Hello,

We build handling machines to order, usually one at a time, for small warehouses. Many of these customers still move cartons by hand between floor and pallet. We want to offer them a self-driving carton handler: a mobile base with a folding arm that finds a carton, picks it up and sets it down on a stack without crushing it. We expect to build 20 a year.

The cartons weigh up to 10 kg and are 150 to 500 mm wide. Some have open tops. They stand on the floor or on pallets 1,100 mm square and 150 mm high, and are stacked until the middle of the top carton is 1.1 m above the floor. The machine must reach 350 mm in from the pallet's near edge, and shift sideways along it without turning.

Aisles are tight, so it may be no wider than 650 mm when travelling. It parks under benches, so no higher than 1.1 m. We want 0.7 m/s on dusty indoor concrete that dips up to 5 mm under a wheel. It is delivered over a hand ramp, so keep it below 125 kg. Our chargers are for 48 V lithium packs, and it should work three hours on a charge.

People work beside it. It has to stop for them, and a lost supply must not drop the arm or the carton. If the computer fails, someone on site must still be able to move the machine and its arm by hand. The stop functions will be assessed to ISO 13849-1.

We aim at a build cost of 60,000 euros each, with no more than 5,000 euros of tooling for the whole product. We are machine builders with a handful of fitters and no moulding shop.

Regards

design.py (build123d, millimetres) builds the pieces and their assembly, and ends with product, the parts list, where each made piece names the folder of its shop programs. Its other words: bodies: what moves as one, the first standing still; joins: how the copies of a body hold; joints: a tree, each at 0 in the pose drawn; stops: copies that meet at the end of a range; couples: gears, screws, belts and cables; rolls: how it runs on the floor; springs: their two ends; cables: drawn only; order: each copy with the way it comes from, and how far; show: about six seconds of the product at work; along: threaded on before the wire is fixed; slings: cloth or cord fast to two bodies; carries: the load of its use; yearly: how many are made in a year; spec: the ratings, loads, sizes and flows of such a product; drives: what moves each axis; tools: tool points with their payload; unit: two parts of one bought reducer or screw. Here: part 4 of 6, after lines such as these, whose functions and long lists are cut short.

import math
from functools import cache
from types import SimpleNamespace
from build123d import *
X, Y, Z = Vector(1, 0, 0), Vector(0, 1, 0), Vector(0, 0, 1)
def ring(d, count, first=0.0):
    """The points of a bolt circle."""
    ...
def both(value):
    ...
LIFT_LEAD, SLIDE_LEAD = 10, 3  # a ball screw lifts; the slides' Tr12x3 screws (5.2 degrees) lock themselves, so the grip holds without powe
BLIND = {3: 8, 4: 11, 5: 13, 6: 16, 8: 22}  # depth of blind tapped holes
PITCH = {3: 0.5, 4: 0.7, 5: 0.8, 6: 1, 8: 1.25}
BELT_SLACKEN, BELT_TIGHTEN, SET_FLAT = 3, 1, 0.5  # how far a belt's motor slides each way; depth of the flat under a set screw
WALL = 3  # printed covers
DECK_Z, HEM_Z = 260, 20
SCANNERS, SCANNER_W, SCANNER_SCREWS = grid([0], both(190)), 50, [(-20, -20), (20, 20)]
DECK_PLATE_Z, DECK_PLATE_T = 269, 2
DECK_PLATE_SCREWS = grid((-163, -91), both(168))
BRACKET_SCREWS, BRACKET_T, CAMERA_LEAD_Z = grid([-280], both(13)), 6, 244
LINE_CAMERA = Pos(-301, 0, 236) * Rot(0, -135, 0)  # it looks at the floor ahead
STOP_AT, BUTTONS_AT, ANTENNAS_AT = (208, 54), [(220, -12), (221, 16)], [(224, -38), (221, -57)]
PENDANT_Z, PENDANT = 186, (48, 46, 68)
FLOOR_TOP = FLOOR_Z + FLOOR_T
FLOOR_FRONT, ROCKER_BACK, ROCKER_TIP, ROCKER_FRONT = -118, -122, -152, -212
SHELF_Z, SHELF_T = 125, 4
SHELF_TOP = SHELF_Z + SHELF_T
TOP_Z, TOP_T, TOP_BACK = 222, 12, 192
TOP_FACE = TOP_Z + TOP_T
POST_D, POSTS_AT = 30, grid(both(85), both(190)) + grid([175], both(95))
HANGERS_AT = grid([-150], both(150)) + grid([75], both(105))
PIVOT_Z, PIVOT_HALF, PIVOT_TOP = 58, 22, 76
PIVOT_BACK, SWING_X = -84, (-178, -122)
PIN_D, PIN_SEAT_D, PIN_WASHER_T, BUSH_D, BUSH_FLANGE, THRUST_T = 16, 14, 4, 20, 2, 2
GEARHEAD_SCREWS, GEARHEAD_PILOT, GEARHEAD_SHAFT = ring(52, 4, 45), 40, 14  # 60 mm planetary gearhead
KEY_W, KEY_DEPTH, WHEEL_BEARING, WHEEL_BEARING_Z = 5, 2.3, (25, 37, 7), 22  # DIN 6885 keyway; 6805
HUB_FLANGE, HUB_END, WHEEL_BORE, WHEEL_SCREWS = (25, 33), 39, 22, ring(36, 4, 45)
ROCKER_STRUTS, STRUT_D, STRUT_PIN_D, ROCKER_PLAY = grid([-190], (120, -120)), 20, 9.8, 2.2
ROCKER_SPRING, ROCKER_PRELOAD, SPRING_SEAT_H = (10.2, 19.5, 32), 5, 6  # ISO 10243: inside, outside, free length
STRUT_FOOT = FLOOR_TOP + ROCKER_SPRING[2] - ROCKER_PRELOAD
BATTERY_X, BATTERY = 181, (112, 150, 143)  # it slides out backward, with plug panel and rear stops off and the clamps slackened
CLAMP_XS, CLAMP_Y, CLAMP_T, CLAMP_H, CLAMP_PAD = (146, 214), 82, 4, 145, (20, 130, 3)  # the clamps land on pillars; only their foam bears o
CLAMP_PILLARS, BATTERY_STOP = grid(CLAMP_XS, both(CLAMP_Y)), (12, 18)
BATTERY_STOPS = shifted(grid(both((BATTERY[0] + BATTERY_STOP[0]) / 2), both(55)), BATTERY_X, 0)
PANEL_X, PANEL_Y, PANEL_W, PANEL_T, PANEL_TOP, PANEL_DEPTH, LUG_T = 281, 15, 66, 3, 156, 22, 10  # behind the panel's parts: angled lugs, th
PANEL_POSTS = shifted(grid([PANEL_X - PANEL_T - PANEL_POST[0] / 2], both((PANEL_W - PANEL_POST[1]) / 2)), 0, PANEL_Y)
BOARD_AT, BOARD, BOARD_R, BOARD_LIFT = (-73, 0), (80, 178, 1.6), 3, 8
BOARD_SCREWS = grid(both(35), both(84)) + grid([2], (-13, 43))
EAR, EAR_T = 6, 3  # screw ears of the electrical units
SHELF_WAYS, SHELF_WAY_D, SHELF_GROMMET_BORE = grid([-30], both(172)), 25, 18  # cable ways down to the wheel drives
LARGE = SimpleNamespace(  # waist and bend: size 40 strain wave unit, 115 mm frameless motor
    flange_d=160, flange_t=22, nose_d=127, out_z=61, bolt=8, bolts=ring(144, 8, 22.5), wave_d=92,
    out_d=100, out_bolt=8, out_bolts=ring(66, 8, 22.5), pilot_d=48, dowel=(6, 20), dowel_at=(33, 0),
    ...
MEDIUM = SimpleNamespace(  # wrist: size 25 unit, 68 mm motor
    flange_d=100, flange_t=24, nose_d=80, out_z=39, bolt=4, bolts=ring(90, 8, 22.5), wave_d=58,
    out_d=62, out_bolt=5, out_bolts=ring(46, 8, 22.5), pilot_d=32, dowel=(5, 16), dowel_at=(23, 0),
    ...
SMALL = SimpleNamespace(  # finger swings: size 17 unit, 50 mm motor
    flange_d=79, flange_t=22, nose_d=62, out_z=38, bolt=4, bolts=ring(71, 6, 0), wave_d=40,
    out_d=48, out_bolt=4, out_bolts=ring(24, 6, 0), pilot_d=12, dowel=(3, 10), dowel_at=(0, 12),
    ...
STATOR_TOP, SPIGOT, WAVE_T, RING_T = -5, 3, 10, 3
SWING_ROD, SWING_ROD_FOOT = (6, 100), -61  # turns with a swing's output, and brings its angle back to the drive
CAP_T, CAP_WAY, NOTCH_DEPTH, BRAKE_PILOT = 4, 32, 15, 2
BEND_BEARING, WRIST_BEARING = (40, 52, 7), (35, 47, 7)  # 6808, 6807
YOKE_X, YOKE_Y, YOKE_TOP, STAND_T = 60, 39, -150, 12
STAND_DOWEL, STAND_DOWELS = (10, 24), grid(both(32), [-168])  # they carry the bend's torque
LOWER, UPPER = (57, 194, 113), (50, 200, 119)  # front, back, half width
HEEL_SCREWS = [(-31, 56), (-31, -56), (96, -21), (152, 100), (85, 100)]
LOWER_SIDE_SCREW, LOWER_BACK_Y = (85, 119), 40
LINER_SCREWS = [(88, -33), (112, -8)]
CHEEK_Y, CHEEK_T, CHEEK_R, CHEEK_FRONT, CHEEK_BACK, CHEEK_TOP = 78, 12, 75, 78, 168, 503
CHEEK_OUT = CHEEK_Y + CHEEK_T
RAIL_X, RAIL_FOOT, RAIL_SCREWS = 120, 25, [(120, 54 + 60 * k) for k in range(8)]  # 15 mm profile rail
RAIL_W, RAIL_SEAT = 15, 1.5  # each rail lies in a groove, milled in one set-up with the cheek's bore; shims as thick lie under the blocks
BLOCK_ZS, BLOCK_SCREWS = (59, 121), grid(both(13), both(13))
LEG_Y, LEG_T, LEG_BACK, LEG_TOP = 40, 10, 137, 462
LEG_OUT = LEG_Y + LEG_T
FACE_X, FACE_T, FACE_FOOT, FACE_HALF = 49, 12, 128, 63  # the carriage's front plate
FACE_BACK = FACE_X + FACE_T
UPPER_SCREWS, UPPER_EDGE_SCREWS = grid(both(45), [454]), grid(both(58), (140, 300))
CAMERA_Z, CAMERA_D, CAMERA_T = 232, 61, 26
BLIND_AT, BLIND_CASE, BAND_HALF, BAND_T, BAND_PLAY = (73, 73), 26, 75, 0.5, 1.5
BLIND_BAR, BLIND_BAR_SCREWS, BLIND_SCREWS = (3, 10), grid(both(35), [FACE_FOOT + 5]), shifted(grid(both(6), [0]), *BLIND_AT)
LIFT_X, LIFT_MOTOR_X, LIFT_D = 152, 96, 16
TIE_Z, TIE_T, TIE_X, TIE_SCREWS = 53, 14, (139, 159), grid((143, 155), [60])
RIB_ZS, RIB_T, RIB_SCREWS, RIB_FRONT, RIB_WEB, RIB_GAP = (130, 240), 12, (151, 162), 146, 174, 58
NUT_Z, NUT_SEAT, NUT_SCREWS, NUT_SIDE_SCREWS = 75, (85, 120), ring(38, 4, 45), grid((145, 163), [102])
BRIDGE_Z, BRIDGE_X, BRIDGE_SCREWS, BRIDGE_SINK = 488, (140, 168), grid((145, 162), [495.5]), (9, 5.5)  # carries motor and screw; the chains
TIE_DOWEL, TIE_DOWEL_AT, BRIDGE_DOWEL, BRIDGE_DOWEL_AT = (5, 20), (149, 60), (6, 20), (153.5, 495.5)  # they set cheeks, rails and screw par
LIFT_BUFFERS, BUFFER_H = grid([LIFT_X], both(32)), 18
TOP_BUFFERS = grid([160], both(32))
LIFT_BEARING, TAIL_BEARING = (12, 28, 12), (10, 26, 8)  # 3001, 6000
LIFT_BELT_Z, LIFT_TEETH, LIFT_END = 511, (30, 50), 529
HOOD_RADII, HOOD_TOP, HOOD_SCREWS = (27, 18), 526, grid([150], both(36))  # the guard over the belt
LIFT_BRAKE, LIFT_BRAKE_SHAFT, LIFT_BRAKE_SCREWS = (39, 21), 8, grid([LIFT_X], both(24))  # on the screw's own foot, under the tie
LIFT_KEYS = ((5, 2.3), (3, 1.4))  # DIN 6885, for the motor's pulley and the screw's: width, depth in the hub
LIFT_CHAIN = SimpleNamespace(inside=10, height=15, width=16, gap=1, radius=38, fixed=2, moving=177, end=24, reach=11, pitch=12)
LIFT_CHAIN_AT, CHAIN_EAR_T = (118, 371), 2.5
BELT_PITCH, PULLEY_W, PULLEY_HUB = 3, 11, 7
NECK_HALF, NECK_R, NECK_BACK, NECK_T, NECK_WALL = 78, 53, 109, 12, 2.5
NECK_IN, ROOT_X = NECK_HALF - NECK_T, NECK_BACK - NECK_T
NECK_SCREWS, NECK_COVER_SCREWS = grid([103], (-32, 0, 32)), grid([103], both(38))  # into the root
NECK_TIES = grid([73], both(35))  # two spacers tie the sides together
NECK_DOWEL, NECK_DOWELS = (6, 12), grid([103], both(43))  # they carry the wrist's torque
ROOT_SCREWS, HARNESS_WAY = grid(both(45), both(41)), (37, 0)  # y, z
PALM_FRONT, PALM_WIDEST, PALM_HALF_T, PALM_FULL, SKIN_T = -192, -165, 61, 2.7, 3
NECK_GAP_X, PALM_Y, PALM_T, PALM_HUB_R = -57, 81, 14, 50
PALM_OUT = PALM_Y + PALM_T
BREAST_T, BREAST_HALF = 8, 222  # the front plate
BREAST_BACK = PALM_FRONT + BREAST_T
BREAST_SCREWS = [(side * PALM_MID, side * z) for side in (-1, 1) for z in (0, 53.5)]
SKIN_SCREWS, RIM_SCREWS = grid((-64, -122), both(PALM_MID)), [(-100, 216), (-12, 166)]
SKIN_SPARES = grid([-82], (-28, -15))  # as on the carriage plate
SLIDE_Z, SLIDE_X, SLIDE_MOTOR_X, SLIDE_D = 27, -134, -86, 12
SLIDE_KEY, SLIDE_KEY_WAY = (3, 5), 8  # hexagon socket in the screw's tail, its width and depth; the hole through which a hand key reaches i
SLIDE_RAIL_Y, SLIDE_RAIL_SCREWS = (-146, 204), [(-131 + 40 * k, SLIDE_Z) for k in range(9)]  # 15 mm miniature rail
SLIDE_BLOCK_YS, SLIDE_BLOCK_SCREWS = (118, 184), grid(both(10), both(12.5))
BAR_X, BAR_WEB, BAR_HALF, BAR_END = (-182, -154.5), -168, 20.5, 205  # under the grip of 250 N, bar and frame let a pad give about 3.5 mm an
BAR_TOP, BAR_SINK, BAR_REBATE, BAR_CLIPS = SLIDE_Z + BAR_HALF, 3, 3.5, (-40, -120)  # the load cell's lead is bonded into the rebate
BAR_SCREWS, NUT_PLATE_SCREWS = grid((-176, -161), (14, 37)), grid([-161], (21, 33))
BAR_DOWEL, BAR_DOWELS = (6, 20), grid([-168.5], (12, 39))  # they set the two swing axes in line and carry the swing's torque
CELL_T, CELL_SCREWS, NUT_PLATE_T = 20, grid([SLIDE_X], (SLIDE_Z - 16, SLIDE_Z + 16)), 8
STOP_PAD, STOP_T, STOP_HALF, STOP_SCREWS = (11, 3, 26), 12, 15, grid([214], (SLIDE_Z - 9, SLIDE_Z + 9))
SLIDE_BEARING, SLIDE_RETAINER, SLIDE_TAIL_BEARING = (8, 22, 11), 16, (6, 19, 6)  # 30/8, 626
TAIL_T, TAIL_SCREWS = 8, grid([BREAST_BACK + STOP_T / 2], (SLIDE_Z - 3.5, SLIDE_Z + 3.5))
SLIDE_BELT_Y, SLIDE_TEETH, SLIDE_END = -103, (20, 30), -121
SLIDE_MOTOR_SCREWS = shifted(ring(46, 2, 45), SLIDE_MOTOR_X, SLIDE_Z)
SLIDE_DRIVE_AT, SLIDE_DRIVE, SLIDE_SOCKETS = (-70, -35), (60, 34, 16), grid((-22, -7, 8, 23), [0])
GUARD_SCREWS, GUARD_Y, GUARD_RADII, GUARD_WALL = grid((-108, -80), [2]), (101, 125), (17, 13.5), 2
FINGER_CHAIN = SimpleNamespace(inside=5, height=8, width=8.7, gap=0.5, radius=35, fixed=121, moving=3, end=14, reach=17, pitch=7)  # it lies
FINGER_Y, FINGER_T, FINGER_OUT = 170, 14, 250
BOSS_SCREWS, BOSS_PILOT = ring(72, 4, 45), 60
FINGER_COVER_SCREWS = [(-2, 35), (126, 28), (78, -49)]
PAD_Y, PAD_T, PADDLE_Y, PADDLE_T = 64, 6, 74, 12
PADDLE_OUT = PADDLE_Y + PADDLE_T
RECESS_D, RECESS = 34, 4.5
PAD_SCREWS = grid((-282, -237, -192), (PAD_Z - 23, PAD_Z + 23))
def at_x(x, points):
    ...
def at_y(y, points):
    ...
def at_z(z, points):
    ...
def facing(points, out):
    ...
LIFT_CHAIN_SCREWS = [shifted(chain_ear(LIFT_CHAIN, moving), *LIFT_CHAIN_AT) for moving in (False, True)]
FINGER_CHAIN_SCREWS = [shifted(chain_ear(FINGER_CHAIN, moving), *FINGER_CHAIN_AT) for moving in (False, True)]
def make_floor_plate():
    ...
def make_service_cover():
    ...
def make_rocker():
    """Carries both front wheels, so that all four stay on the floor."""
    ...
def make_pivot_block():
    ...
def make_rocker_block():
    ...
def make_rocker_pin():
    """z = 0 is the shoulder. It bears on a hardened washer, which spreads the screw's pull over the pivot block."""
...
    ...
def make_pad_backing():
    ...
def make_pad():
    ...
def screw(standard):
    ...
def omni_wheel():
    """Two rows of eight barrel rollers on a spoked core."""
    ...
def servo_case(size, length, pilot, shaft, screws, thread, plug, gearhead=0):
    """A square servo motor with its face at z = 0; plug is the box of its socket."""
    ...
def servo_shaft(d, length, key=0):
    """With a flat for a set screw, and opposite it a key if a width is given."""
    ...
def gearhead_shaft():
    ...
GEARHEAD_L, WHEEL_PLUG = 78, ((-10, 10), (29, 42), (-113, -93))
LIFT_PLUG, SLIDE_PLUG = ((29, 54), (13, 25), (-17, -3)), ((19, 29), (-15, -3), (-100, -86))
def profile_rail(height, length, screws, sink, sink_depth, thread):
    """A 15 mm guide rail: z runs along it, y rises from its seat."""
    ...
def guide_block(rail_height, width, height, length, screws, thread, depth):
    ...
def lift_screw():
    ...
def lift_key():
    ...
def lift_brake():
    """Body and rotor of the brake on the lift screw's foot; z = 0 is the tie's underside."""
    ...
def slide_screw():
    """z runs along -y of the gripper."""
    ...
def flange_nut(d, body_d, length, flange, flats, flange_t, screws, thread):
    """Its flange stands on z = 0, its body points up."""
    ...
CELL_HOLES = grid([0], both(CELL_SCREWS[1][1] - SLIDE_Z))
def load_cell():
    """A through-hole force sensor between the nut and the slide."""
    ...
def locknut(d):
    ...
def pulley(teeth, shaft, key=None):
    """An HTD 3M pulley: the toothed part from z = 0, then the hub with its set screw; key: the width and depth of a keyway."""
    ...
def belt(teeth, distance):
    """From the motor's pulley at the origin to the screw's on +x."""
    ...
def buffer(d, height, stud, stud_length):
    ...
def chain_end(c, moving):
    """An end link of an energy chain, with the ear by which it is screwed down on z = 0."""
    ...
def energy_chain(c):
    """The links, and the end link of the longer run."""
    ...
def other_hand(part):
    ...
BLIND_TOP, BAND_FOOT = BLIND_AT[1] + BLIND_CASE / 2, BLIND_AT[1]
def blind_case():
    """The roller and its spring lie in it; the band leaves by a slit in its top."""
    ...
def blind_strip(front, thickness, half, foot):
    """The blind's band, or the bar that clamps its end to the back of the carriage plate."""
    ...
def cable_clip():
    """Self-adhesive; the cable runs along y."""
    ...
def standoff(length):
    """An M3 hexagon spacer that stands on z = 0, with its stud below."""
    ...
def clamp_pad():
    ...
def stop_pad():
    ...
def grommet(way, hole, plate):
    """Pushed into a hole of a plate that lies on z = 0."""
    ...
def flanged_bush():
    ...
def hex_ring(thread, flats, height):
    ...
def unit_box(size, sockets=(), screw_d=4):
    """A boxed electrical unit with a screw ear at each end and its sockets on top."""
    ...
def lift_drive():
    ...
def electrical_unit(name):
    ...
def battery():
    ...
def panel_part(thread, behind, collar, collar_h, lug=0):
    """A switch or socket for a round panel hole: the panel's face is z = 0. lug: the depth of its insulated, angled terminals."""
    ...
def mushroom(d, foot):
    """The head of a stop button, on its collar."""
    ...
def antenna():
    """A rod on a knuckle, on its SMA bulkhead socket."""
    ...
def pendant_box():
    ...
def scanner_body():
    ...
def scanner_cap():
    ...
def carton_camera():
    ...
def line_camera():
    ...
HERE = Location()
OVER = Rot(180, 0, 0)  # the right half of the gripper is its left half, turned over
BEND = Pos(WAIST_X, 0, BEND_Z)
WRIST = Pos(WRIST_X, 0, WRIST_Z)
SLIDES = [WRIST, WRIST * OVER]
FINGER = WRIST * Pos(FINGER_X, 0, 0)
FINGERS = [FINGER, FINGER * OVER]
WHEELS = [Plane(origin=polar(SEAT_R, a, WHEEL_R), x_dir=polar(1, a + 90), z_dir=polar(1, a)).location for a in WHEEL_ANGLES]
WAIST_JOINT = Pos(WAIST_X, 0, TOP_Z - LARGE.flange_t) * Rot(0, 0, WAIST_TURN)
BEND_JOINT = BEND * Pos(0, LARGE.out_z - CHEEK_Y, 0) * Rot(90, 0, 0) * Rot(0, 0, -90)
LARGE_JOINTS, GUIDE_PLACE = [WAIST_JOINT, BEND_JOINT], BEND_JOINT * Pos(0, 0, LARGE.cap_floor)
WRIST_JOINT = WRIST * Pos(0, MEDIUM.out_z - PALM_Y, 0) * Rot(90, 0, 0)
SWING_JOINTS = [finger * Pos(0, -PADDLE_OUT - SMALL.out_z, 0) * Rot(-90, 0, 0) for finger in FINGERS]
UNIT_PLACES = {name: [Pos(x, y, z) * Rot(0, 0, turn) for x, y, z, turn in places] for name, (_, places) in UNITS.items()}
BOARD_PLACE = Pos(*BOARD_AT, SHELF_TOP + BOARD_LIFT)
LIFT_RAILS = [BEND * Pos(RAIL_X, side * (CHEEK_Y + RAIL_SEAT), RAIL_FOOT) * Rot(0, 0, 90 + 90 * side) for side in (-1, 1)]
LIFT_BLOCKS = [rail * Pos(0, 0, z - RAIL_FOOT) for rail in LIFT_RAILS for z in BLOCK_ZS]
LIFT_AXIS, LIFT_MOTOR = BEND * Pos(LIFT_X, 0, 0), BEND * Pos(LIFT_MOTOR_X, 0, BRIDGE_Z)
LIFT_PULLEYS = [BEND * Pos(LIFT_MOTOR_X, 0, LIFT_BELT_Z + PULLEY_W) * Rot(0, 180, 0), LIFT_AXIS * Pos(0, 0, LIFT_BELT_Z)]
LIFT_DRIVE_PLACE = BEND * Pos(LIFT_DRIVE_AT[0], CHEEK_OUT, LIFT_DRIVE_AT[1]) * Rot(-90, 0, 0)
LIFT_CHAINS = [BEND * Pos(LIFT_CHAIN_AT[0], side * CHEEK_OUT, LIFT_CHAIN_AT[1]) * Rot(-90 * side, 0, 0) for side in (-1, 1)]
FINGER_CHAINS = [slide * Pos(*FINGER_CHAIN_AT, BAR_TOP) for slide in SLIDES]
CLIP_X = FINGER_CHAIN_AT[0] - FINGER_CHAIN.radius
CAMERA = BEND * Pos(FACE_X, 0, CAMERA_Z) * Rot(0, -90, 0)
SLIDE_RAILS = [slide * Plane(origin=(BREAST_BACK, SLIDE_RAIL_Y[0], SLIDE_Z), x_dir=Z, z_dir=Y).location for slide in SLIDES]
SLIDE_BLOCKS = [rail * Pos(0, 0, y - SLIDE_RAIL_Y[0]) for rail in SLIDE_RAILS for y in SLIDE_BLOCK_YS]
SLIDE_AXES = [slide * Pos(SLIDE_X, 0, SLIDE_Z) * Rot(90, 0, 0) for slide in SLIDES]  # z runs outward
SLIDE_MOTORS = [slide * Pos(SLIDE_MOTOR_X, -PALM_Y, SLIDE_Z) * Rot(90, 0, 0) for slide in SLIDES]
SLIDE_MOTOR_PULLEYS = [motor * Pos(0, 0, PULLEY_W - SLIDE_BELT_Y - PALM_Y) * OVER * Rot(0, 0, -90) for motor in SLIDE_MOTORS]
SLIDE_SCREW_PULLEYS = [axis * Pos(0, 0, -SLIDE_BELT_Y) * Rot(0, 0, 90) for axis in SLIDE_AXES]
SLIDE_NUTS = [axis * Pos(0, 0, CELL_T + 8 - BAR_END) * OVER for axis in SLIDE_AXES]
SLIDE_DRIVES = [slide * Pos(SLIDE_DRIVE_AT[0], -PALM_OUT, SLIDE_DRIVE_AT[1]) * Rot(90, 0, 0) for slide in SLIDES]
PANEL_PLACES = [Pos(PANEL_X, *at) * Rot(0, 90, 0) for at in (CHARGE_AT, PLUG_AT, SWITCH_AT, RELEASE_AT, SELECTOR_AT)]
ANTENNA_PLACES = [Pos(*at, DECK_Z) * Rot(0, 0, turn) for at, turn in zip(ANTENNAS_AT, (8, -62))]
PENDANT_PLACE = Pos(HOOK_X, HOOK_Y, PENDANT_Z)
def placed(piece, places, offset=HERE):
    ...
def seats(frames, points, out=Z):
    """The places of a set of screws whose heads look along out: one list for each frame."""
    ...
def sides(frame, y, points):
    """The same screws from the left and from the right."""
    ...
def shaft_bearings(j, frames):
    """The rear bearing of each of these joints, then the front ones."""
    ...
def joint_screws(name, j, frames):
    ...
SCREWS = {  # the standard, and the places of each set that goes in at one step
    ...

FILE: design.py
    "Hood screw": ("ISO4762 M3x10", seats([BEND], at_z(CHEEK_TOP + EAR_T, HOOD_SCREWS))),
    "Lift brake screw": ("ISO4762 M3x10", seats([BEND], at_z(TIE_Z - EAR_T, LIFT_BRAKE_SCREWS), -Z)),
    "Lift chain screw": ("ISO4762 M3x8", [places for points in LIFT_CHAIN_SCREWS for places in sides(BEND, CHEEK_OUT + CHAIN_EAR_T, points)]),
    "Finger chain screw": ("ISO4762 M3x8", [places for points in FINGER_CHAIN_SCREWS for places in seats(SLIDES, at_z(BAR_TOP + CHAIN_EAR_T, points))]),
    "Guard screw": ("ISO4762 M3x16", seats(SLIDES, at_y(-GUARD_Y[0] - 3, GUARD_SCREWS), -Y)),
    "Set screw": ("ISO4026 M3x5", [seats([place], [(shaft / 2 + 4.99 - SET_FLAT, 0, PULLEY_W + PULLEY_HUB / 2)], X)[0]
                                   for place, shaft in zip(LIFT_PULLEYS + SLIDE_MOTOR_PULLEYS + SLIDE_SCREW_PULLEYS, (14, 10, 8, 8, 6, 6))]),
    "Liner screw": ("TAPPING 2.9x19", sides(BEND, CHEEK_OUT, LINER_SCREWS)),
    "Heel screw": ("ISO4762 M3x12", sides(BEND, CHEEK_OUT + 4, HEEL_SCREWS)),
    "Side screw": ("ISO7380 M3x8", sides(BEND, LOWER[2], [LOWER_SIDE_SCREW])),
    "Back screw": ("ISO7380 M3x10", seats([BEND], at_x(LOWER_BACK_SEAT, LOWER_BACK_SCREWS), X)),
    "Upper cover screw": ("ISO7380 M3x8", seats([BEND], at_x(UPPER[0], UPPER_SCREWS + UPPER_EDGE_SCREWS), -X)),
    "Neck root screw": ("ISO4762 M5x35", seats([WRIST], at_x(ROOT_X, ROOT_SCREWS), -X)),
    "Neck side screw": ("ISO4762 M5x16", sides(WRIST, NECK_HALF - 5.5, NECK_SCREWS + NECK_TIES)),
    "Neck cover screw": ("ISO7380 M3x8", seats(SLIDES, at_z(NECK_R, NECK_COVER_SCREWS))),
    **joint_screws("Wrist", MEDIUM, [WRIST_JOINT]),
    "Wrist output screw": ("ISO4762 M5x25", sides(WRIST, PALM_OUT, MEDIUM.out_bolts)[:1]),
    "Slide motor screw": ("ISO4762 M4x22", seats(SLIDES, at_y(-PALM_OUT, SLIDE_MOTOR_SCREWS), -Y)),
    "Slide rail screw": ("ISO4762 M3x10", seats(SLIDES, at_x(BREAST_BACK + 5.5, SLIDE_RAIL_SCREWS), X)),
    "Stop screw": ("ISO4762 M3x16", seats(SLIDES, at_x(BREAST_BACK + STOP_T, STOP_SCREWS), X)),
    "Tail screw": ("ISO4762 M3x16", seats(SLIDES, at_y(BREAST_HALF + TAIL_T, TAIL_SCREWS), Y)),
    "Bar screw": ("ISO4762 M3x14", seats(SLIDES, at_x(BAR_X[1] - BAR_SINK, BAR_BLOCK_SCREWS), X)),
    "Breast screw": ("ISO7380 M4x40", seats([WRIST], at_x(PALM_FRONT, BREAST_SCREWS), -X)),
    "Slide nut screw": ("ISO4762 M4x16", seats(SLIDES, at_y(BAR_END - CELL_T - 8, CELL_SCREWS), -Y)),
    "Load cell screw": ("ISO4762 M4x16", seats(SLIDES, at_y(BAR_END + NUT_PLATE_T, CELL_SCREWS), Y)),
    "Nut plate screw": ("ISO4762 M4x16", seats(SLIDES, at_y(BAR_END + NUT_PLATE_T, NUT_PLATE_SCREWS), Y)),
    "Skin screw": ("ISO7380 M3x8", seats(SLIDES, at_z(PALM_HALF_T, SKIN_SCREWS + SKIN_SPARES))),
    "Rim screw": ("TAPPING 2.9x9.5", seats(SLIDES, at_z(PALM_HALF_T, [(x, side * y) for x, y in RIM_SCREWS for side in (-1, 1)]))),
    **joint_screws("Swing", SMALL, SWING_JOINTS),
    "Swing flange screw": ("ISO4762 M4x30", seats(SWING_JOINTS, at_z(SMALL.flange_t, SMALL.bolts))),
    "Boss screw": ("ISO4762 M4x22", seats(FINGERS, at_y(-FINGER_Y - FINGER_T, BOSS_SCREWS), -Y)),
    "Finger screw": ("ISO4762 M5x25", seats(FINGERS, at_y(-FINGER_Y - FINGER_T, FINGER_BAR_SCREWS), -Y)),
    "Finger cover screw": ("ISO4762 M3x10", seats(FINGERS, at_y(-FINGER_Y - FINGER_T - 4, FINGER_COVER_SCREWS), -Y)),
    "Paddle screw": ("ISO4762 M4x16", sides(FINGER, -PADDLE_Y - RECESS, SMALL.out_bolts)[::-1]),
    "Pad screw": ("ISO10642 M3x16", sides(FINGER, PADDLE_OUT, PAD_SCREWS)),
}


def screws(name):
    standard, sets = SCREWS[name]
    return placed(screw(standard), sum(sets, []))


if __name__ == "__main__":
    wheel_bearing, large_bearing, medium_bearing, small_bearing = (bearing_rings(*size) for size in (WHEEL_BEARING, LARGE.bearing, MEDIUM.bearing, SMALL.bearing))
    wrist_bearing, lift_bearing, tail_bearing, slide_bearing = (bearing_rings(*size) for size in (WRIST_BEARING, LIFT_BEARING, TAIL_BEARING, SLIDE_BEARING))
    large_case, large_output, large_wave = reducer_case(LARGE), reducer_output(LARGE), wave_generator(LARGE)
    slide_tail_bearing, screw_brake = bearing_rings(*SLIDE_TAIL_BEARING), lift_brake()
    bend_bearing_place, wrist_bearing_place = BEND * Pos(0, CHEEK_Y, 0) * Rot(-90, 0, 0), WRIST * Pos(0, PALM_Y, 0) * Rot(-90, 0, 0)
    hub_washer, pad_offset = plain_ring(5.3, 18, 0, 2), (PADDLE_Y + PAD_Y + PAD_T) / 2
    assembly = Compound(children=[
        HERE * make_floor_plate(),  # Floor plate-1
        HERE * make_service_cover(),  # Service cover-1
        HERE * make_pivot_block(),  # Pivot block-1
        HERE * make_rocker(),  # Rocker-1
        HERE * make_rocker_block(),  # Rocker block-1
        *placed(flanged_bush(), facing([(SWING_X[0], 0, PIVOT_Z)], -X) + facing([(SWING_X[1], 0, PIVOT_Z)], X)),  # Rocker bush
        Pos(FLOOR_FRONT - THRUST_T, 0, PIVOT_Z) * Rot(0, -90, 0) * make_rocker_pin(),  # Rocker pin-1
        Pos(FLOOR_FRONT, 0, PIVOT_Z) * Rot(0, -90, 0) * plain_ring(PIN_SEAT_D + 0.05, 28, 0, THRUST_T),  # Thrust washer-1
        Pos(PIVOT_BACK, 0, PIVOT_Z) * Rot(0, 90, 0) * plain_ring(8.4, 21, 0, PIN_WASHER_T),  # Rocker washer-1
        *placed(make_wheel_seat(), WHEELS),  # Wheel seat
        *placed(wheel_bearing[0], WHEELS, Pos(0, 0, WHEEL_BEARING_Z - WHEEL_BEARING[2])),  # Wheel bearing inner
        *placed(wheel_bearing[1], WHEELS, Pos(0, 0, WHEEL_BEARING_Z - WHEEL_BEARING[2])),  # Wheel bearing outer
        *placed(servo_case(60, 100, GEARHEAD_PILOT, GEARHEAD_SHAFT, GEARHEAD_SCREWS, 5, WHEEL_PLUG, GEARHEAD_L), WHEELS),  # Wheel motor
        *placed(gearhead_shaft(), WHEELS),  # Wheel motor shaft
        *placed(make_wheel_hub(), WHEELS),  # Wheel hub
        *placed(hub_washer, WHEELS, Pos(0, 0, HUB_END)),  # Hub washer
        *placed(omni_wheel(), WHEELS),  # Omni wheel
        *placed(electrical_unit("Wheel drive"), UNIT_PLACES["Wheel drive"]),  # Wheel drive
        Pos(BATTERY_X, 0, FLOOR_TOP) * battery(),  # Battery-1
        *placed(buffer(*BATTERY_STOP, 4, 8), [Pos(*at, FLOOR_TOP) for at in BATTERY_STOPS]),  # Battery stop
        *placed(hex_ring(5, 10, CLAMP_H), [Pos(*at, FLOOR_TOP) for at in CLAMP_PILLARS]),  # Clamp pillar
        *placed(make_battery_clamp(), [Pos(x, 0, FLOOR_TOP + CLAMP_H) for x in CLAMP_XS]),  # Battery clamp
        *placed(clamp_pad(), [Pos(x, 0, FLOOR_TOP + CLAMP_H) for x in CLAMP_XS]),  # Clamp pad
        HERE * make_plug_panel(),  # Plug panel-1
        *placed(make_panel_post(), [Pos(*at, FLOOR_TOP) for at in PANEL_POSTS]),  # Panel post
        PANEL_PLACES[0] * panel_part(22, PANEL_DEPTH, 29, 6, LUG_T),  # Charging socket-1
        PANEL_PLACES[1] * panel_part(16, PANEL_DEPTH, 21, 8, LUG_T),  # Pendant socket-1
        PANEL_PLACES[2] * panel_part(22, PANEL_DEPTH, 30, 10, LUG_T),  # Main switch-1
        PANEL_PLACES[3] * panel_part(12, PANEL_DEPTH, 17, 5, LUG_T),  # Release button-1
        PANEL_PLACES[4] * panel_part(12, PANEL_DEPTH, 17, 10, LUG_T),  # Release selector-1
        *placed(plain_ring(22, 28, 0, 5), [place * Pos(0, 0, -PANEL_T - 5) for place in PANEL_PLACES[:3:2]] + [Pos(*STOP_AT, DECK_Z - WALL - 5)]),  # Panel nut
        PANEL_PLACES[1] * Pos(0, 0, -PANEL_T - 4) * hex_ring(16, 19, 4),  # Socket nut-1
        *placed(make_post(), [Pos(*at, FLOOR_TOP) for at in POSTS_AT]),  # Post
        HERE * make_top_plate(),  # Top plate-1
        HERE * make_shelf(),  # Shelf-1
        *placed(grommet(SHELF_GROMMET_BORE, SHELF_WAY_D, SHELF_T), [Pos(*at, SHELF_Z) for at in SHELF_WAYS]),  # Grommet
        *placed(hex_ring(5, 10, TOP_Z - SHELF_TOP), [Pos(*at, SHELF_TOP) for at in HANGERS_AT]),  # Hanger
        *placed(make_spring_strut(), [Pos(*at, STRUT_FOOT) for at in ROCKER_STRUTS]),  # Spring strut
        *placed(plain_ring(*ROCKER_SPRING[:2], 0, STRUT_FOOT - FLOOR_TOP), [Pos(*at, FLOOR_TOP) for at in ROCKER_STRUTS]),  # Rocker spring
        UNIT_PLACES["Computer"][0] * electrical_unit("Computer"),  # Computer-1
        UNIT_PLACES["Converter"][0] * electrical_unit("Converter"),  # Converter-1
        UNIT_PLACES["Safety relay"][0] * electrical_unit("Safety relay"),  # Safety relay-1
        UNIT_PLACES["Hold-up module"][0] * electrical_unit("Hold-up module"),  # Hold-up module-1
        UNIT_PLACES["Contactor"][0] * electrical_unit("Contactor"),  # Contactor-1
        UNIT_PLACES["Braking resistor"][0] * electrical_unit("Braking resistor"),  # Braking resistor-1
        UNIT_PLACES["Inertial sensor"][0] * electrical_unit("Inertial sensor"),  # Inertial sensor-1
        BOARD_PLACE * make_power_board(),  # Power board-1
        *placed(plain_ring(3.2, 6, -BOARD_LIFT, 0), [BOARD_PLACE * Pos(*at) for at in BOARD_SCREWS]),  # Board spacer
        *placed(scanner_body(), [Pos(*at, TOP_FACE) for at in SCANNERS]),  # Scanner
        *placed(scanner_cap(), [Pos(*at, TOP_FACE) for at in SCANNERS]),  # Scanner cap
        HERE * make_front_left_skirt(),  # Front left skirt-1
        HERE * make_front_right_skirt(),  # Front right skirt-1
        HERE * make_rear_left_skirt(),  # Rear left skirt-1
        HERE * make_rear_right_skirt(),  # Rear right skirt-1
        HERE * make_door(),  # Door-1
        HERE * make_deck_plate(),  # Deck plate-1
        *placed(plain_ring(4.3, 10, DECK_Z, DECK_PLATE_Z), [Pos(*at) for at in DECK_PLATE_SCREWS]),  # Deck spacer
        HERE * make_camera_bracket(),  # Camera bracket-1
        *placed(hex_ring(3, 5.5, 2.4), [Pos(*at, DECK_PLATE_Z - 2.4) for at in BRACKET_SCREWS]),  # Bracket nut
        LINE_CAMERA * line_camera(),  # Line camera-1
        Pos(*STOP_AT, DECK_Z) * panel_part(22, 42, 38, 10),  # Stop button-1
        Pos(*STOP_AT, DECK_Z) * mushroom(38, 10),  # Stop button head-1
        Pos(*BUTTONS_AT[0], DECK_Z) * panel_part(12, 20, 17, 5),  # Reset button-1
        Pos(*BUTTONS_AT[1], DECK_Z) * panel_part(12, 20, 17, 5),  # Start button-1
        *placed(hex_ring(12, 14, 3), [Pos(*at, DECK_Z - WALL - 3) for at in BUTTONS_AT] + [place * Pos(0, 0, -PANEL_T - 3) for place in PANEL_PLACES[3:]]),  # Button nut
        HERE * make_pendant_hook(),  # Pendant hook-1
        *placed(antenna(), ANTENNA_PLACES),  # Antenna
        *placed(hex_ring(6, 8, 2), [Pos(*at, DECK_Z - WALL - 2) for at in ANTENNAS_AT]),  # Antenna nut
        PENDANT_PLACE * pendant_box(),  # Pendant-1
        PENDANT_PLACE * Pos(PENDANT[0] / 2, -PENDANT[1] / 2, 0) * Rot(90, 0, 0) * mushroom(29, 0),  # Pendant head-1
        *placed(make_large_housing(), LARGE_JOINTS),  # Large housing
        *placed(stator(LARGE), LARGE_JOINTS),  # Large stator
        *placed(rotor(LARGE), LARGE_JOINTS),  # Large rotor
        *placed(make_large_shaft(), LARGE_JOINTS),  # Large shaft
        *placed(large_bearing[0], shaft_bearings(LARGE, LARGE_JOINTS)),  # Large bearing inner
        *placed(large_bearing[1], shaft_bearings(LARGE, LARGE_JOINTS)),  # Large bearing outer
        *placed(shaft_seal(*LARGE.rear_seal), LARGE_JOINTS, Pos(0, 0, -SPIGOT)),  # Large rear seal
        *placed(shaft_seal(*LARGE.front_seal), LARGE_JOINTS, Pos(0, 0, front_seal_z(LARGE))),  # Large front seal
        *placed(brake_body(LARGE), LARGE_JOINTS),  # Large brake
        *placed(brake_disc(LARGE), LARGE_JOINTS),  # Large brake disc
        *placed(motor_encoder_ring(LARGE), LARGE_JOINTS),  # Large motor encoder
        *placed(make_large_sleeve(), LARGE_JOINTS),  # Large sleeve
        *placed(output_encoder_ring(LARGE), LARGE_JOINTS),  # Large output encoder
        *placed(joint_drive(LARGE), LARGE_JOINTS),  # Large drive
        *placed(dowel(*LARGE.dowel), LARGE_JOINTS, dowel_place(LARGE)),  # Large dowel
        WAIST_JOINT * large_case,  # Waist reducer-1
        WAIST_JOINT * large_output,  # Waist output-1
        WAIST_JOINT * large_wave,  # Waist wave generator-1
        WAIST_JOINT * make_waist_cap(),  # Waist cap-1
        WAIST_JOINT * Pos(0, 0, LARGE.cap_floor) * OVER * grommet(LARGE.sleeve[0], CAP_WAY, CAP_T),  # Waist grommet-1
        BEND_JOINT * large_case,  # Bend reducer-1
        BEND_JOINT * large_output,  # Bend output-1
        BEND_JOINT * large_wave,  # Bend wave generator-1
        BEND_JOINT * make_bend_cap(),  # Bend cap-1
        GUIDE_PLACE * make_cable_guide(),  # Cable guide-1
        bend_bearing_place * large_bearing[0],  # Bend bearing inner-1
        bend_bearing_place * large_bearing[1],  # Bend bearing outer-1
        BEND * make_turntable(),  # Turntable-1
        BEND * make_yoke_block(),  # Yoke block-1
        *placed(dowel(*STAND_DOWEL), seats([BEND], at_y(STAND_DOWEL[1] / 2 - YOKE_Y, STAND_DOWELS), -Y)[0]),  # Stand dowel
        BEND * make_left_stand(),  # Left stand-1
        BEND * make_right_stand(),  # Right stand-1
        BEND * make_front_pedestal_cover(),  # Front pedestal cover-1
        BEND * make_rear_pedestal_cover(),  # Rear pedestal cover-1
        BEND * make_left_cheek(),  # Left cheek-1
        BEND * make_right_cheek(),  # Right cheek-1
        BEND * make_tie(),  # Tie-1
        *placed(make_rib(), [BEND * Pos(0, 0, z) for z in RIB_ZS]),  # Rib
        BEND * make_bridge(),  # Bridge-1
        *placed(dowel(*TIE_DOWEL), sum(sides(BEND, CHEEK_OUT - TIE_DOWEL[1], [TIE_DOWEL_AT]), [])),  # Tie dowel
        *placed(dowel(*BRIDGE_DOWEL), sum(sides(BEND, CHEEK_OUT - BRIDGE_DOWEL[1], [BRIDGE_DOWEL_AT]), [])),  # Bridge dowel
        *placed(profile_rail(15, CHEEK_TOP - RAIL_FOOT, [z - RAIL_FOOT for _, z in RAIL_SCREWS], 7.5, 5.3, 4), LIFT_RAILS),  # Lift rail
        *placed(guide_block(15, 34, CHEEK_Y - LEG_OUT, 61.4, BLOCK_SCREWS, 4, 5), LIFT_BLOCKS),  # Lift block
        *placed(make_block_shim(), [BEND * Pos(0, y, 0) for y in both(LEG_OUT + RAIL_SEAT / 2)]),  # Block shim
        LIFT_AXIS * lift_screw(),  # Lift screw-1
        LIFT_AXIS * lift_key(),  # Lift key-1
        LIFT_AXIS * Pos(0, 0, TIE_Z) * screw_brake[0],  # Lift brake-1
        LIFT_AXIS * Pos(0, 0, TIE_Z) * screw_brake[1],  # Lift brake disc-1
        LIFT_AXIS * Pos(0, 0, NUT_Z) * flange_nut(LIFT_D, 28, 43, 48, 40, 10, NUT_SCREWS, 5),  # Lift nut-1
        LIFT_AXIS * Pos(0, 0, CHEEK_TOP - LIFT_BEARING[2]) * lift_bearing[0],  # Lift bearing inner-1
        LIFT_AXIS * Pos(0, 0, CHEEK_TOP - LIFT_BEARING[2]) * lift_bearing[1],  # Lift bearing outer-1
        LIFT_AXIS * Pos(0, 0, TIE_Z + TIE_T - TAIL_BEARING[2]) * tail_bearing[0],  # Tail bearing inner-1
        LIFT_AXIS * Pos(0, 0, TIE_Z + TIE_T - TAIL_BEARING[2]) * tail_bearing[1],  # Tail bearing outer-1
        LIFT_AXIS * Pos(0, 0, CHEEK_TOP) * make_lift_retainer(),  # Lift retainer-1
        LIFT_AXIS * Pos(0, 0, CHEEK_TOP) * locknut(12),  # Lift locknut-1
        LIFT_MOTOR * servo_case(60, 100, 50, 14, ring(70, 4, 45), 4, LIFT_PLUG),  # Lift motor-1

        LIFT_MOTOR * Rot(0, 0, 180) * servo_shaft(14, 35, LIFT_KEYS[0][0]),  # Lift motor shaft-1
        LIFT_PULLEYS[0] * pulley(LIFT_TEETH[0], 14, LIFT_KEYS[0]),  # Lift motor pulley-1
        LIFT_PULLEYS[1] * pulley(LIFT_TEETH[1], 10, LIFT_KEYS[1]),  # Lift screw pulley-1
        BEND * Pos(LIFT_MOTOR_X, 0, LIFT_BELT_Z) * belt(LIFT_TEETH, LIFT_X - LIFT_MOTOR_X),  # Lift belt-1
        BEND * make_belt_hood(),  # Belt hood-1
        *placed(buffer(12, BUFFER_H, 4, 8), seats([BEND], at_z(TIE_Z + TIE_T, LIFT_BUFFERS))[0] + seats([BEND], at_z(BRIDGE_Z, TOP_BUFFERS), -Z)[0]),  # Lift buffer
        LIFT_DRIVE_PLACE * lift_drive(),  # Lift drive-1
        LIFT_CHAINS[0] * energy_chain(LIFT_CHAIN),  # Left lift chain-1
        LIFT_CHAINS[0] * chain_end(LIFT_CHAIN, False),  # Left chain end-1
        LIFT_CHAINS[1] * other_hand(energy_chain(LIFT_CHAIN)),  # Right lift chain-1
        LIFT_CHAINS[1] * other_hand(chain_end(LIFT_CHAIN, False)),  # Right chain end-1
        *placed(standoff(CHEEK_OUT - LEG_OUT), sum(sides(BEND, LEG_OUT, LIFT_CHAIN_SCREWS[1]), [])),  # Chain spacer
        *placed(standoff(LOWER[2] - WALL - CHEEK_OUT), sum(sides(BEND, CHEEK_OUT, [LOWER_SIDE_SCREW]), [])),  # Cover spacer
        BEND * make_left_heel_cover(),  # Left heel cover-1
        BEND * make_right_heel_cover(),  # Right heel cover-1
        BEND * make_heel_liner(),  # Heel liner-1
        BEND * make_lower_cover(),  # Lower cover-1
        *placed(make_leg(), [BEND * Pos(0, y, 0) for y in both(LEG_Y + LEG_T / 2)]),  # Leg
        BEND * make_carriage_plate(),  # Carriage plate-1
        BEND * make_nut_seat(),  # Nut seat-1
        BEND * blind_case(),  # Blind case-1
        BEND * blind_strip(FACE_BACK, BAND_T, BAND_HALF, BAND_FOOT),  # Blind band-1
        BEND * blind_strip(FACE_BACK + BAND_T, BLIND_BAR[0], FACE_HALF, FACE_FOOT),  # Blind bar-1
        CAMERA * carton_camera(),  # Carton camera-1
        CAMERA * plain_ring(0, CAMERA_D - 6, CAMERA_T - 2, CAMERA_T),  # Camera window-1
        BEND * make_upper_cover(),  # Upper cover-1
        BEND * make_head_cap(),  # Head cap-1
        WRIST * make_neck_root(),  # Neck root-1
        *placed(dowel(*NECK_DOWEL), seats([WRIST], at_y(NECK_DOWEL[1] / 2 - NECK_IN, NECK_DOWELS), -Y)[0]),  # Neck dowel
        *placed(hex_ring(5, 10, 2 * NECK_IN), seats([WRIST], at_y(-NECK_IN, NECK_TIES), Y)[0]),  # Neck tie
        WRIST * make_left_neck_side(),  # Left neck side-1
        WRIST * make_right_neck_side(),  # Right neck side-1
        WRIST * make_neck_cover(),  # Neck cover-1
        WRIST_JOINT * make_wrist_housing(),  # Wrist housing-1
        WRIST_JOINT * stator(MEDIUM),  # Wrist stator-1
        WRIST_JOINT * rotor(MEDIUM),  # Wrist rotor-1
        WRIST_JOINT * make_wrist_shaft(),  # Wrist shaft-1
        *placed(medium_bearing[0], shaft_bearings(MEDIUM, [WRIST_JOINT])),  # Wrist bearing inner
        *placed(medium_bearing[1], shaft_bearings(MEDIUM, [WRIST_JOINT])),  # Wrist bearing outer
        *placed(shaft_seal(*MEDIUM.rear_seal), [WRIST_JOINT], Pos(0, 0, -SPIGOT)),  # Wrist rear seal
        *placed(shaft_seal(*MEDIUM.front_seal), [WRIST_JOINT], Pos(0, 0, front_seal_z(MEDIUM))),  # Wrist front seal
        WRIST_JOINT * brake_body(MEDIUM),  # Wrist brake-1
        WRIST_JOINT * brake_disc(MEDIUM),  # Wrist brake disc-1
        WRIST_JOINT * motor_encoder_ring(MEDIUM),  # Wrist motor encoder-1
        WRIST_JOINT * make_wrist_sleeve(),  # Wrist sleeve-1
        WRIST_JOINT * output_encoder_ring(MEDIUM),  # Wrist output encoder-1
        WRIST_JOINT * joint_drive(MEDIUM),  # Wrist drive-1
        WRIST_JOINT * reducer_case(MEDIUM),  # Wrist reducer-1
        WRIST_JOINT * reducer_output(MEDIUM),  # Wrist output-1
        WRIST_JOINT * wave_generator(MEDIUM),  # Wrist wave generator-1
        WRIST_JOINT * dowel_place(MEDIUM) * dowel(*MEDIUM.dowel),  # Wrist dowel-1
        WRIST_JOINT * make_wrist_cap(),  # Wrist cap-1
        wrist_bearing_place * wrist_bearing[0],  # Trunnion bearing inner-1
        wrist_bearing_place * wrist_bearing[1],  # Trunnion bearing outer-1
        SLIDES[0] * make_drive_cheek(),  # Drive cheek-1
        SLIDES[1] * make_bearing_cheek(),  # Bearing cheek-1
        WRIST * make_breast_plate(),  # Breast plate-1
        *placed(make_skin_plate(), SLIDES),  # Skin plate
        *placed(make_rim_shell(), SLIDES),  # Rim shell
        *placed(profile_rail(10, SLIDE_RAIL_Y[1] - SLIDE_RAIL_Y[0], [y - SLIDE_RAIL_Y[0] for y, _ in SLIDE_RAIL_SCREWS], 6, 4.5, 3), SLIDE_RAILS),  # Slide rail
        *placed(guide_block(10, 32, BAR_WEB - BREAST_BACK, 42, [p[::-1] for p in SLIDE_BLOCK_SCREWS], 3, 4), SLIDE_BLOCKS),  # Slide block
        *placed(make_slide_bar(), SLIDES),  # Slide bar
        *placed(dowel(*BAR_DOWEL), sum(seats(SLIDES, at_y(BAR_DOWEL[1] / 2 - FINGER_Y, BAR_DOWELS), -Y), [])),  # Finger dowel
        *placed(make_slide_stop(), SLIDES),  # Slide stop
        *placed(stop_pad(), SLIDES, Pos(BREAST_BACK + STOP_T, BAR_END, SLIDE_Z)),  # Stop pad
        *placed(plain_ring(14, 24, PALM_Y - BUFFER_H, PALM_Y), SLIDE_AXES),  # Slide buffer
        *placed(slide_screw(), SLIDE_AXES, Rot(0, 0, 90)),  # Slide screw
        *placed(flange_nut(SLIDE_D, 24, 36, 40, 30, 8, CELL_HOLES, 4), SLIDE_NUTS),  # Slide nut
        *placed(load_cell(), SLIDE_AXES, Pos(0, 0, -BAR_END)),  # Load cell
        *placed(make_nut_plate(), SLIDES),  # Nut plate
        *placed(slide_bearing[0], SLIDE_AXES, Pos(0, 0, PALM_OUT - SLIDE_BEARING[2])),  # Slide bearing inner
        *placed(slide_bearing[1], SLIDE_AXES, Pos(0, 0, PALM_OUT - SLIDE_BEARING[2])),  # Slide bearing outer
        *placed(make_slide_retainer(), SLIDE_AXES, Pos(0, 0, PALM_OUT)),  # Slide retainer
        *placed(make_tail_plate(), SLIDES),  # Tail plate
        *placed(slide_tail_bearing[0], SLIDE_AXES, Pos(0, 0, -BREAST_HALF - SLIDE_TAIL_BEARING[2])),  # Slide tail bearing inner
        *placed(slide_tail_bearing[1], SLIDE_AXES, Pos(0, 0, -BREAST_HALF - SLIDE_TAIL_BEARING[2])),  # Slide tail bearing outer
        *placed(locknut(8), SLIDE_AXES, Pos(0, 0, PALM_OUT)),  # Slide locknut
        *placed(servo_case(40, 105, 30, 8, ring(46, 2, 45), 4, SLIDE_PLUG), SLIDE_MOTORS),  # Slide motor
        *placed(servo_shaft(8, 29), SLIDE_MOTORS, Rot(0, 0, 90)),  # Slide motor shaft
        *placed(pulley(SLIDE_TEETH[0], 8), SLIDE_MOTOR_PULLEYS),  # Slide motor pulley
        *placed(pulley(SLIDE_TEETH[1], 6), SLIDE_SCREW_PULLEYS),  # Slide screw pulley
        *placed(belt(SLIDE_TEETH, SLIDE_MOTOR_X - SLIDE_X), SLIDE_MOTORS, Pos(0, 0, -SLIDE_BELT_Y - PALM_Y) * Rot(0, 0, 180)),  # Slide belt
        *placed(unit_box(SLIDE_DRIVE, SLIDE_SOCKETS, 3), SLIDE_DRIVES),  # Slide drive
        *placed(energy_chain(FINGER_CHAIN), FINGER_CHAINS),  # Finger chain
        *placed(chain_end(FINGER_CHAIN, True), FINGER_CHAINS),  # Finger chain end
        *placed(cable_clip(), [slide * Pos(CLIP_X, y, BAR_TOP) for slide in SLIDES for y in BAR_CLIPS]),  # Cable clip
        *placed(make_belt_guard(), SLIDES),  # Belt guard
        *placed(make_finger_plate(), FINGERS),  # Finger plate
        *placed(make_finger_cover(), FINGERS),  # Finger cover
        *placed(make_finger_boss(), SWING_JOINTS),  # Finger boss
        *placed(stator(SMALL), SWING_JOINTS),  # Swing stator
        *placed(rotor(SMALL), SWING_JOINTS),  # Swing rotor
        *placed(make_swing_shaft(), SWING_JOINTS),  # Swing shaft
        *placed(small_bearing[0], shaft_bearings(SMALL, SWING_JOINTS)),  # Swing bearing inner
        *placed(small_bearing[1], shaft_bearings(SMALL, SWING_JOINTS)),  # Swing bearing outer
        *placed(shaft_seal(*SMALL.rear_seal), SWING_JOINTS, Pos(0, 0, -SPIGOT)),  # Swing rear seal
        *placed(shaft_seal(*SMALL.front_seal), SWING_JOINTS, Pos(0, 0, front_seal_z(SMALL))),  # Swing front seal
        *placed(brake_body(SMALL), SWING_JOINTS),  # Swing brake
        *placed(brake_disc(SMALL), SWING_JOINTS),  # Swing brake disc
        *placed(motor_encoder_ring(SMALL), SWING_JOINTS),  # Swing motor encoder
        *placed(dowel(*SWING_ROD), SWING_JOINTS, Pos(0, 0, SWING_ROD_FOOT)),  # Swing rod
        *placed(output_encoder_magnet(SMALL), SWING_JOINTS),  # Swing output encoder
        *placed(joint_drive(SMALL), SWING_JOINTS),  # Swing drive
        *placed(reducer_case(SMALL), SWING_JOINTS),  # Swing reducer
        *placed(reducer_output(SMALL), SWING_JOINTS),  # Swing output
        *placed(wave_generator(SMALL), SWING_JOINTS),  # Swing wave generator
        *placed(dowel(*SMALL.dowel), SWING_JOINTS, dowel_place(SMALL)),  # Swing dowel
        FINGER * make_left_paddle(),  # Left paddle-1
        FINGER * make_right_paddle(),  # Right paddle-1
        *placed(make_pad_backing(), [FINGER * Pos(0, y, 0) for y in both(pad_offset)]),  # Pad backing
        *placed(make_pad(), [FINGER * Pos(0, y, 0) for y in both(PAD_Y + PAD_T / 2)]),  # Pad
        *screws("Gearhead screw"),  # Gearhead screw
        *screws("Hub screw"),  # Hub screw
        *screws("Wheel screw"),  # Wheel screw
        *screws("Seat screw"),  # Seat screw
        *screws("Pivot screw"),  # Pivot screw
        *screws("Rocker pin screw"),  # Rocker pin screw
        *screws("Post foot screw"),  # Post foot screw
        *screws("Post head screw"),  # Post head screw
        *screws("Clamp screw"),  # Clamp screw
        *screws("Strut screw"),  # Strut screw
        *screws("Spring screw"),  # Spring screw
        *screws("Panel screw"),  # Panel screw
        *screws("Panel foot screw"),  # Panel foot screw
        *screws("Service screw"),  # Service screw
        *screws("Unit screw"),  # Unit screw
        *screws("Board screw"),  # Board screw
        *screws("Hanger head screw"),  # Hanger head screw
        *screws("Hanger foot screw"),  # Hanger foot screw
        *screws("Scanner screw"),  # Scanner screw
        *screws("Skirt screw"),  # Skirt screw
        *screws("Seam screw"),  # Seam screw
        *screws("Deck plate screw"),  # Deck plate screw
        *screws("Bracket screw"),  # Bracket screw
        *screws("Line camera screw"),  # Line camera screw
        *screws("Hook screw"),  # Hook screw
        *screws("Pendant screw"),  # Pendant screw
        *screws("Large brake screw"),  # Large brake screw
        *screws("Large drive screw"),  # Large drive screw
        *screws("Large cap screw"),  # Large cap screw
        *screws("Large flange screw"),  # Large flange screw
        *screws("Guide screw"),  # Guide screw
        *screws("Yoke screw"),  # Yoke screw
        *screws("Stand screw"),  # Stand screw
        *screws("Flange screw"),  # Flange screw
        *screws("Bend output screw"),  # Bend output screw
        *screws("Lift rail screw"),  # Lift rail screw
        *screws("Tie screw"),  # Tie screw
        *screws("Bridge screw"),  # Bridge screw
        *screws("Blind screw"),  # Blind screw
        *screws("Blind bar screw"),  # Blind bar screw
        *screws("Lift block screw"),  # Lift block screw
        *screws("Carriage screw"),  # Carriage screw
        *screws("Nut seat screw"),  # Nut seat screw
        *screws("Lift nut screw"),  # Lift nut screw
        *screws("Camera screw"),  # Camera screw
        *screws("Face screw"),  # Face screw
        *screws("Lift motor screw"),  # Lift motor screw
        *screws("Retainer screw"),  # Retainer screw
        *screws("Drive screw"),  # Drive screw
        *screws("Hood screw"),  # Hood screw
        *screws("Lift brake screw"),  # Lift brake screw
        *screws("Lift chain screw"),  # Lift chain screw
        *screws("Finger chain screw"),  # Finger chain screw
        *screws("Guard screw"),  # Guard screw
        *screws("Set screw"),  # Set screw
        *screws("Liner screw"),  # Liner screw
        *screws("Heel screw"),  # Heel screw
        *screws("Side screw"),  # Side screw
        *screws("Back screw"),  # Back screw
        *screws("Upper cover screw"),  # Upper cover screw
        *screws("Neck root screw"),  # Neck root screw
        *screws("Neck side screw"),  # Neck side screw
        *screws("Neck cover screw"),  # Neck cover screw
        *screws("Wrist brake screw"),  # Wrist brake screw
        *screws("Wrist drive screw"),  # Wrist drive screw
        *screws("Wrist cap screw"),  # Wrist cap screw
        *screws("Wrist flange screw"),  # Wrist flange screw
        *screws("Wrist output screw"),  # Wrist output screw
        *screws("Slide motor screw"),  # Slide motor screw
        *screws("Slide rail screw"),  # Slide rail screw
        *screws("Stop screw"),  # Stop screw
        *screws("Tail screw"),  # Tail screw
        *screws("Bar screw"),  # Bar screw
        *screws("Breast screw"),  # Breast screw
        *screws("Slide nut screw"),  # Slide nut screw
        *screws("Load cell screw"),  # Load cell screw
        *screws("Nut plate screw"),  # Nut plate screw
        *screws("Skin screw"),  # Skin screw
        *screws("Rim screw"),  # Rim screw
        *screws("Swing brake screw"),  # Swing brake screw
        *screws("Swing drive screw"),  # Swing drive screw
        *screws("Swing flange screw"),  # Swing flange screw
        *screws("Boss screw"),  # Boss screw
        *screws("Finger screw"),  # Finger screw
        *screws("Finger cover screw"),  # Finger cover screw
        *screws("Paddle screw"),  # Paddle screw
        *screws("Pad screw"),  # Pad screw
    ])


# ---------------------------------------------------------------- the product
def made(material, finish, *names):
    return {name: {"folder": name.lower().replace(" ", "_"), "material": material, "finish": finish} for name in names}


def bought(what, finish, grams=None, material=None, threads=()):
    return {key: value for key, value in dict(bought=what, finish=finish, grams=grams, material=material, threads=list(threads)).items() if value}


def thread(points, d, length, way=-Z, male=False, pitch=None):
    return [{"male": male, "d": d, "pitch": pitch or PITCH[d], "from": list(p), "to": list(Vector(p) + way * length)} for p in points]


def bearing_pair(name, what, grams=None):
    return {f"{name} {part}": bought(what, "steel", grams and round(grams * share)) for part, share in (("inner", 0.4), ("outer", 0.6))}


def panel_unit(what, finish, grams, d, length):
    return bought(what, finish, grams, threads=thread([(0, 0, 0)], d, length, male=True, pitch=1))


def panel_nut(d, height, grams):
    return bought(f"panel nut M{d}x1", "nickel", grams, threads=thread([(0, 0, 0)], d, height, Z, pitch=1))


def reducer_pieces(name, j, size, ratio, grams):
    what = f"hollow strain wave reducer size {size}, {ratio}:1, with sealed crossed-roller output bearing"
    return {f"{name} reducer": bought(what, "blackened steel", round(0.6 * grams)),
            f"{name} output": bought(what, "steel", round(0.32 * grams), threads=thread(at_z(j.out_z, j.out_bolts), j.out_bolt, BLIND[j.out_bolt])),
            f"{name} wave generator": bought(what, "steel", round(0.08 * grams))}


def motor_pieces(name, j, motor, brake, amps, bearing, grams):
    """grams: stator, rotor, brake, bearing."""
    motor, brake = f"frameless servo motor {j.stator_d} mm, 48 V, {motor}", f"spring-applied brake 48 V, {brake} N m"
    return {f"{name} stator": bought(motor, "copper", grams[0]), f"{name} rotor": bought(motor, "nickel", grams[1]),
            f"{name} brake": bought(brake, "blackened steel", grams[2], threads=thread(at_z(brake_foot(j), drive_screws(j)), 3, BLIND[3], Z)),
            f"{name} brake disc": bought(brake, "steel", grams[2] // 8),
            f"{name} motor encoder": bought("absolute magnetic encoder ring", "dark grey plastic", j.bearing[0] // 4),
            f"{name} dowel": {"bought": "ISO2338 {}x{}".format(*j.dowel)},
            f"{name} output encoder": bought("absolute magnetic encoder ring" if j.sleeve else "absolute encoder magnet in its cap", "dark grey plastic", 8 if j.sleeve else 1),
            f"{name} drive": bought(f"round servo drive 48 V {amps} A with encoder heads, {SAFE_DRIVE}", "green plastic", j.drive_d),
            **{f"{name} {end} seal": bought("rotary shaft seal {} x {} x {}, NBR".format(*size), "black rubber", round((size[1] ** 2 - size[0] ** 2) * size[2] / 1000), "rubber NBR")
               for end, size in (("rear", j.rear_seal), ("front", j.front_seal))},
            **bearing_pair(f"{name} bearing", bearing, grams[3])}


def pulley_piece(teeth, shaft, grams, more=""):
    return bought(f"HTD 3M pulley, {teeth} teeth, bore {shaft}{more}", "aluminium", grams, "aluminium", thread([(shaft / 2 + 5, 0, PULLEY_W + PULLEY_HUB / 2)], 3, 5, -X))


def standoff_piece(length):
    return bought(f"hexagon spacer M3 x {length} with stud", "zinc steel", round(0.2 * length), "steel", thread([(0, 0, length)], 3, 9) + thread([(0, 0, 0)], 3, 6, male=True))


def chain_piece(c, grams, end=False):
    what = f"snap-open energy chain {c.inside} x {c.inside}, bend radius {c.radius}"
    return bought(f"end link of a {what}" if end else f"{what}, with one end link", "black plastic", grams, "PA6")


GREY, BARE = "#c6ccd1 paint", "anodised aluminium"
WHEEL_SERVO = "servo motor 48 V 200 W with 0.2 N m brake, two-channel encoder and 25:1 planetary gearbox"
SAFE_DRIVE = "safe torque off, safe position and speed over CANopen Safety, safe stop 1, safe brake control, dynamic braking and a brake release input"
SCREW_BRAKE, ROLLER_BLIND = "power-off brake 48 V, 1 N m, with shaft encoder", "spring roller blind of coated fabric, 150 wide, 400 long, 20 N"
LIFT_SERVO, SLIDE_SERVO = "servo motor 48 V 200 W with brake and absolute encoder", "servo motor 48 V 100 W with 0.32 N m brake and absolute encoder"
LIFT_GUIDE, SLIDE_GUIDE = "linear guide HGH15CA with wipers, rail 478", "linear guide MGN15C, rail 350"
LIFT_BALL_SCREW, SLIDE_LEAD_SCREW = f"ball screw {LIFT_D} x {LIFT_LEAD}, ends machined", f"self-locking lead screw Tr{SLIDE_D}x{SLIDE_LEAD} with dry polymer flange nut, ends machined, {SLIDE_KEY[0]} mm hexagon socket in the tail"
SCANNER, STOP_BUTTON, STOP_BOX = "laser scanner 24 V, 50 x 50 x 70, with data port and two protective-field outputs", "emergency stop button 22 mm, two channels", "emergency stop pendant box, two channels"
BRIGHT_SCREWS = [f"{name} screw" for name in ("Skirt", "Seam", "Side", "Back", "Deck plate", "Flange", "Carriage", "Face", "Upper cover", "Neck side", "Neck cover", "Breast", "Skin", "Rim", "Paddle", "Pad")]
DEPTH_CAMERA = "depth camera 61 x 26, USB 3, 5 V"

PIECES = {
    **made("structural steel S355", "black paint", "Floor plate", "Rocker", "Battery clamp", "Pendant hook"),
    **made("steel DC01", "black paint", "Plug panel"),
    **made("alloy steel 42CrMo4", "blackened steel", "Rocker pin", "Wheel hub", "Large shaft", "Wrist shaft", "Swing shaft"),  # from quenched and tempered bar
    **made("stainless steel 304", "stainless steel", "Lift retainer", "Slide retainer", "Block shim"),
    **made("aluminium 6061-T6", BARE, "Pivot block", "Rocker block", "Wheel seat", "Post", "Top plate", "Large housing", "Large sleeve", "Waist cap", "Bend cap", "Yoke block",
           "Left stand", "Right stand", "Left cheek", "Right cheek", "Tie", "Rib", "Bridge", "Leg", "Carriage plate", "Nut seat", "Neck root", "Wrist housing", "Wrist sleeve",
           "Wrist cap", "Drive cheek", "Bearing cheek", "Nut plate", "Slide stop", "Tail plate", "Spring strut", "Panel post"),
    **made("aluminium 7075-T6", BARE, "Slide bar", "Left paddle", "Right paddle"),
    **made("aluminium 6061-T6", GREY, "Turntable", "Left neck side", "Right neck side", "Breast plate", "Finger boss"),
    **made("aluminium 7075-T6", GREY, "Finger plate"),
    **made("aluminium 5052-H32", BARE, "Shelf", "Deck plate", "Service cover"),
    **made("aluminium 5052-H32", GREY, "Skin plate"),
    **made("aluminium 5052-H32", "white paint", "Pad backing"),
    **made("rubber EPDM", "white plastic", "Pad"),
    **made("PA12", GREY, "Front left skirt", "Front right skirt", "Rear left skirt", "Rear right skirt", "Door", "Front pedestal cover", "Rear pedestal cover", "Left heel cover",
           "Right heel cover", "Heel liner", "Lower cover", "Upper cover", "Head cap", "Neck cover", "Rim shell", "Finger cover"),
    **made("PA12", "black plastic", "Camera bracket", "Belt guard", "Belt hood", "Cable guide"),
    **made("FR4", "green plastic", "Power board"),
    # socket head screws are of class 12.9; all machine screws go in with medium threadlocker
    **{name: {"bought": standard, **({"finish": "zinc steel"} if name in BRIGHT_SCREWS else {})} for name, (standard, _) in SCREWS.items()},
    "Rocker bush": bought("flanged sintered bronze bush 16 x 20 x 19", "bronze", 18, "sintered bronze"),
    "Rocker washer": bought("thick washer 8.4 x 21 x 4, DIN 7349", "zinc steel", 9, "steel"),
    "Thrust washer": bought("hardened and ground washer 14 x 28 x 2", "steel", 7, "steel"),
    "Bracket nut": {"bought": "ISO4032 M3"},
    "Stand dowel": {"bought": "ISO2338 {}x{}".format(*STAND_DOWEL)}, "Neck dowel": {"bought": "ISO2338 {}x{}".format(*NECK_DOWEL)},
    "Tie dowel": {"bought": "ISO2338 {}x{}".format(*TIE_DOWEL)}, "Bridge dowel": {"bought": "ISO2338 {}x{}".format(*BRIDGE_DOWEL)},
    "Finger dowel": {"bought": "ISO2338 {}x{}".format(*BAR_DOWEL)},
    "Swing rod": bought("ground stainless rod {} h6 x {}".format(*SWING_ROD), "stainless steel", 22, "stainless steel"),
    "Grommet": bought(f"push-in rubber grommet {SHELF_GROMMET_BORE} x {SHELF_WAY_D} x {SHELF_T}", "black rubber", 3, "rubber"),
    "Waist grommet": bought("push-in rubber grommet 24 x 32 x 4", "black rubber", 4, "rubber"),
    "Hub washer": bought("thick washer 5.3 x 18 x 2", "zinc steel", 4, "steel"),
    **bearing_pair("Wheel bearing", "BEARING 6805"),
    "Wheel motor": bought(WHEEL_SERVO, "black paint", 2500, threads=thread(at_z(0, GEARHEAD_SCREWS), 5, 10)),
    "Wheel motor shaft": bought(WHEEL_SERVO, "steel", 100, threads=thread([(0, 0, HUB_END - 2)], 5, 15)),
    "Omni wheel": bought("double-row omni wheel 152 x 38 with urethane rollers, 80 kg", "dark grey plastic", 900),
    "Wheel drive": bought(f"servo drive 48 V 20 A with {SAFE_DRIVE}", "black paint", 180),
    "Battery": bought("lithium battery pack 48 V 20 Ah with protection board, thermistor, 40 A fuse, and a charging port with its own 10 A fuse and blocking diode", "blue plastic", 6200),
    "Battery stop": bought("urethane buffer 12 x 18 with M4 stud", "black rubber", 4, threads=thread([(0, 0, 0)], 4, 8, male=True)),
    "Clamp pillar": bought(f"hexagon spacer M5 x {CLAMP_H}", "aluminium", 27, "aluminium", thread([(0, 0, 0)], 5, CLAMP_H, Z)),
    "Clamp pad": bought("self-adhesive foam strip 20 x 130 x 3", "black rubber", 2, "foam"),
    "Charging socket": panel_unit("charging socket 54.6 V 10 A with pilot contact", "black plastic", 30, 22, 12),
    "Pendant socket": panel_unit("round socket, four poles", "black plastic", 15, 16, 12),
    "Main switch": panel_unit("main switch 60 V 50 A", "black plastic", 60, 22, 12),
    "Release button": panel_unit("hold-to-run push button 12 mm, 60 V 2 A, two poles", "black plastic", 8, 12, 12),
    "Release selector": panel_unit("rotary switch 12 mm, 60 V 2 A, two poles, five positions", "black plastic", 12, 12, 12),
    "Panel nut": panel_nut(22, 5, 8), "Socket nut": panel_nut(16, 4, 3.5), "Button nut": panel_nut(12, 3, 1.3), "Antenna nut": panel_nut(6, 2, 0.4),
    "Hanger": bought("hexagon spacer M5 x 93", "aluminium", 17, "aluminium", thread([(0, 0, 0)], 5, TOP_Z - SHELF_TOP, Z)),
    "Rocker spring": bought("compression die spring ISO 10243, 20 x 10, free length 32, 45 N/mm", "green paint", 17, "spring steel"),
    "Computer": bought("fanless industrial computer 24 V 45 W with radio and CAN", "dark grey paint", 1200),
    "Converter": bought("DC-DC converter 48 V to 24 V 150 W, two outputs with their own current limits", "aluminium", 280),
    "Safety relay": bought("programmable safety controller 24 V, two channels, with CANopen Safety, scanner inputs, delayed outputs and a monitored release contact 60 V 2 A", "yellow plastic", 190),
    "Hold-up module": bought("capacitor buffer module 48 V 47 mF with charging limiter and supply-failed contact", "dark grey paint", 450),
    "Contactor": bought("DC contactor 60 V 50 A with precharge and mirror contact, coil 24 V", "black plastic", 160),
    "Braking resistor": bought("braking resistor 10 ohm 50 W with chopper", "aluminium", 70),
    "Inertial sensor": bought("inertial sensor 5 V, CAN", "black plastic", 20),
    "Board spacer": bought("spacer 3.2 x 6 x 8", "white plastic", 1, "PA6"),
    "Deck spacer": bought("spacer 4.3 x 10 x 9", "aluminium", 2, "aluminium"),
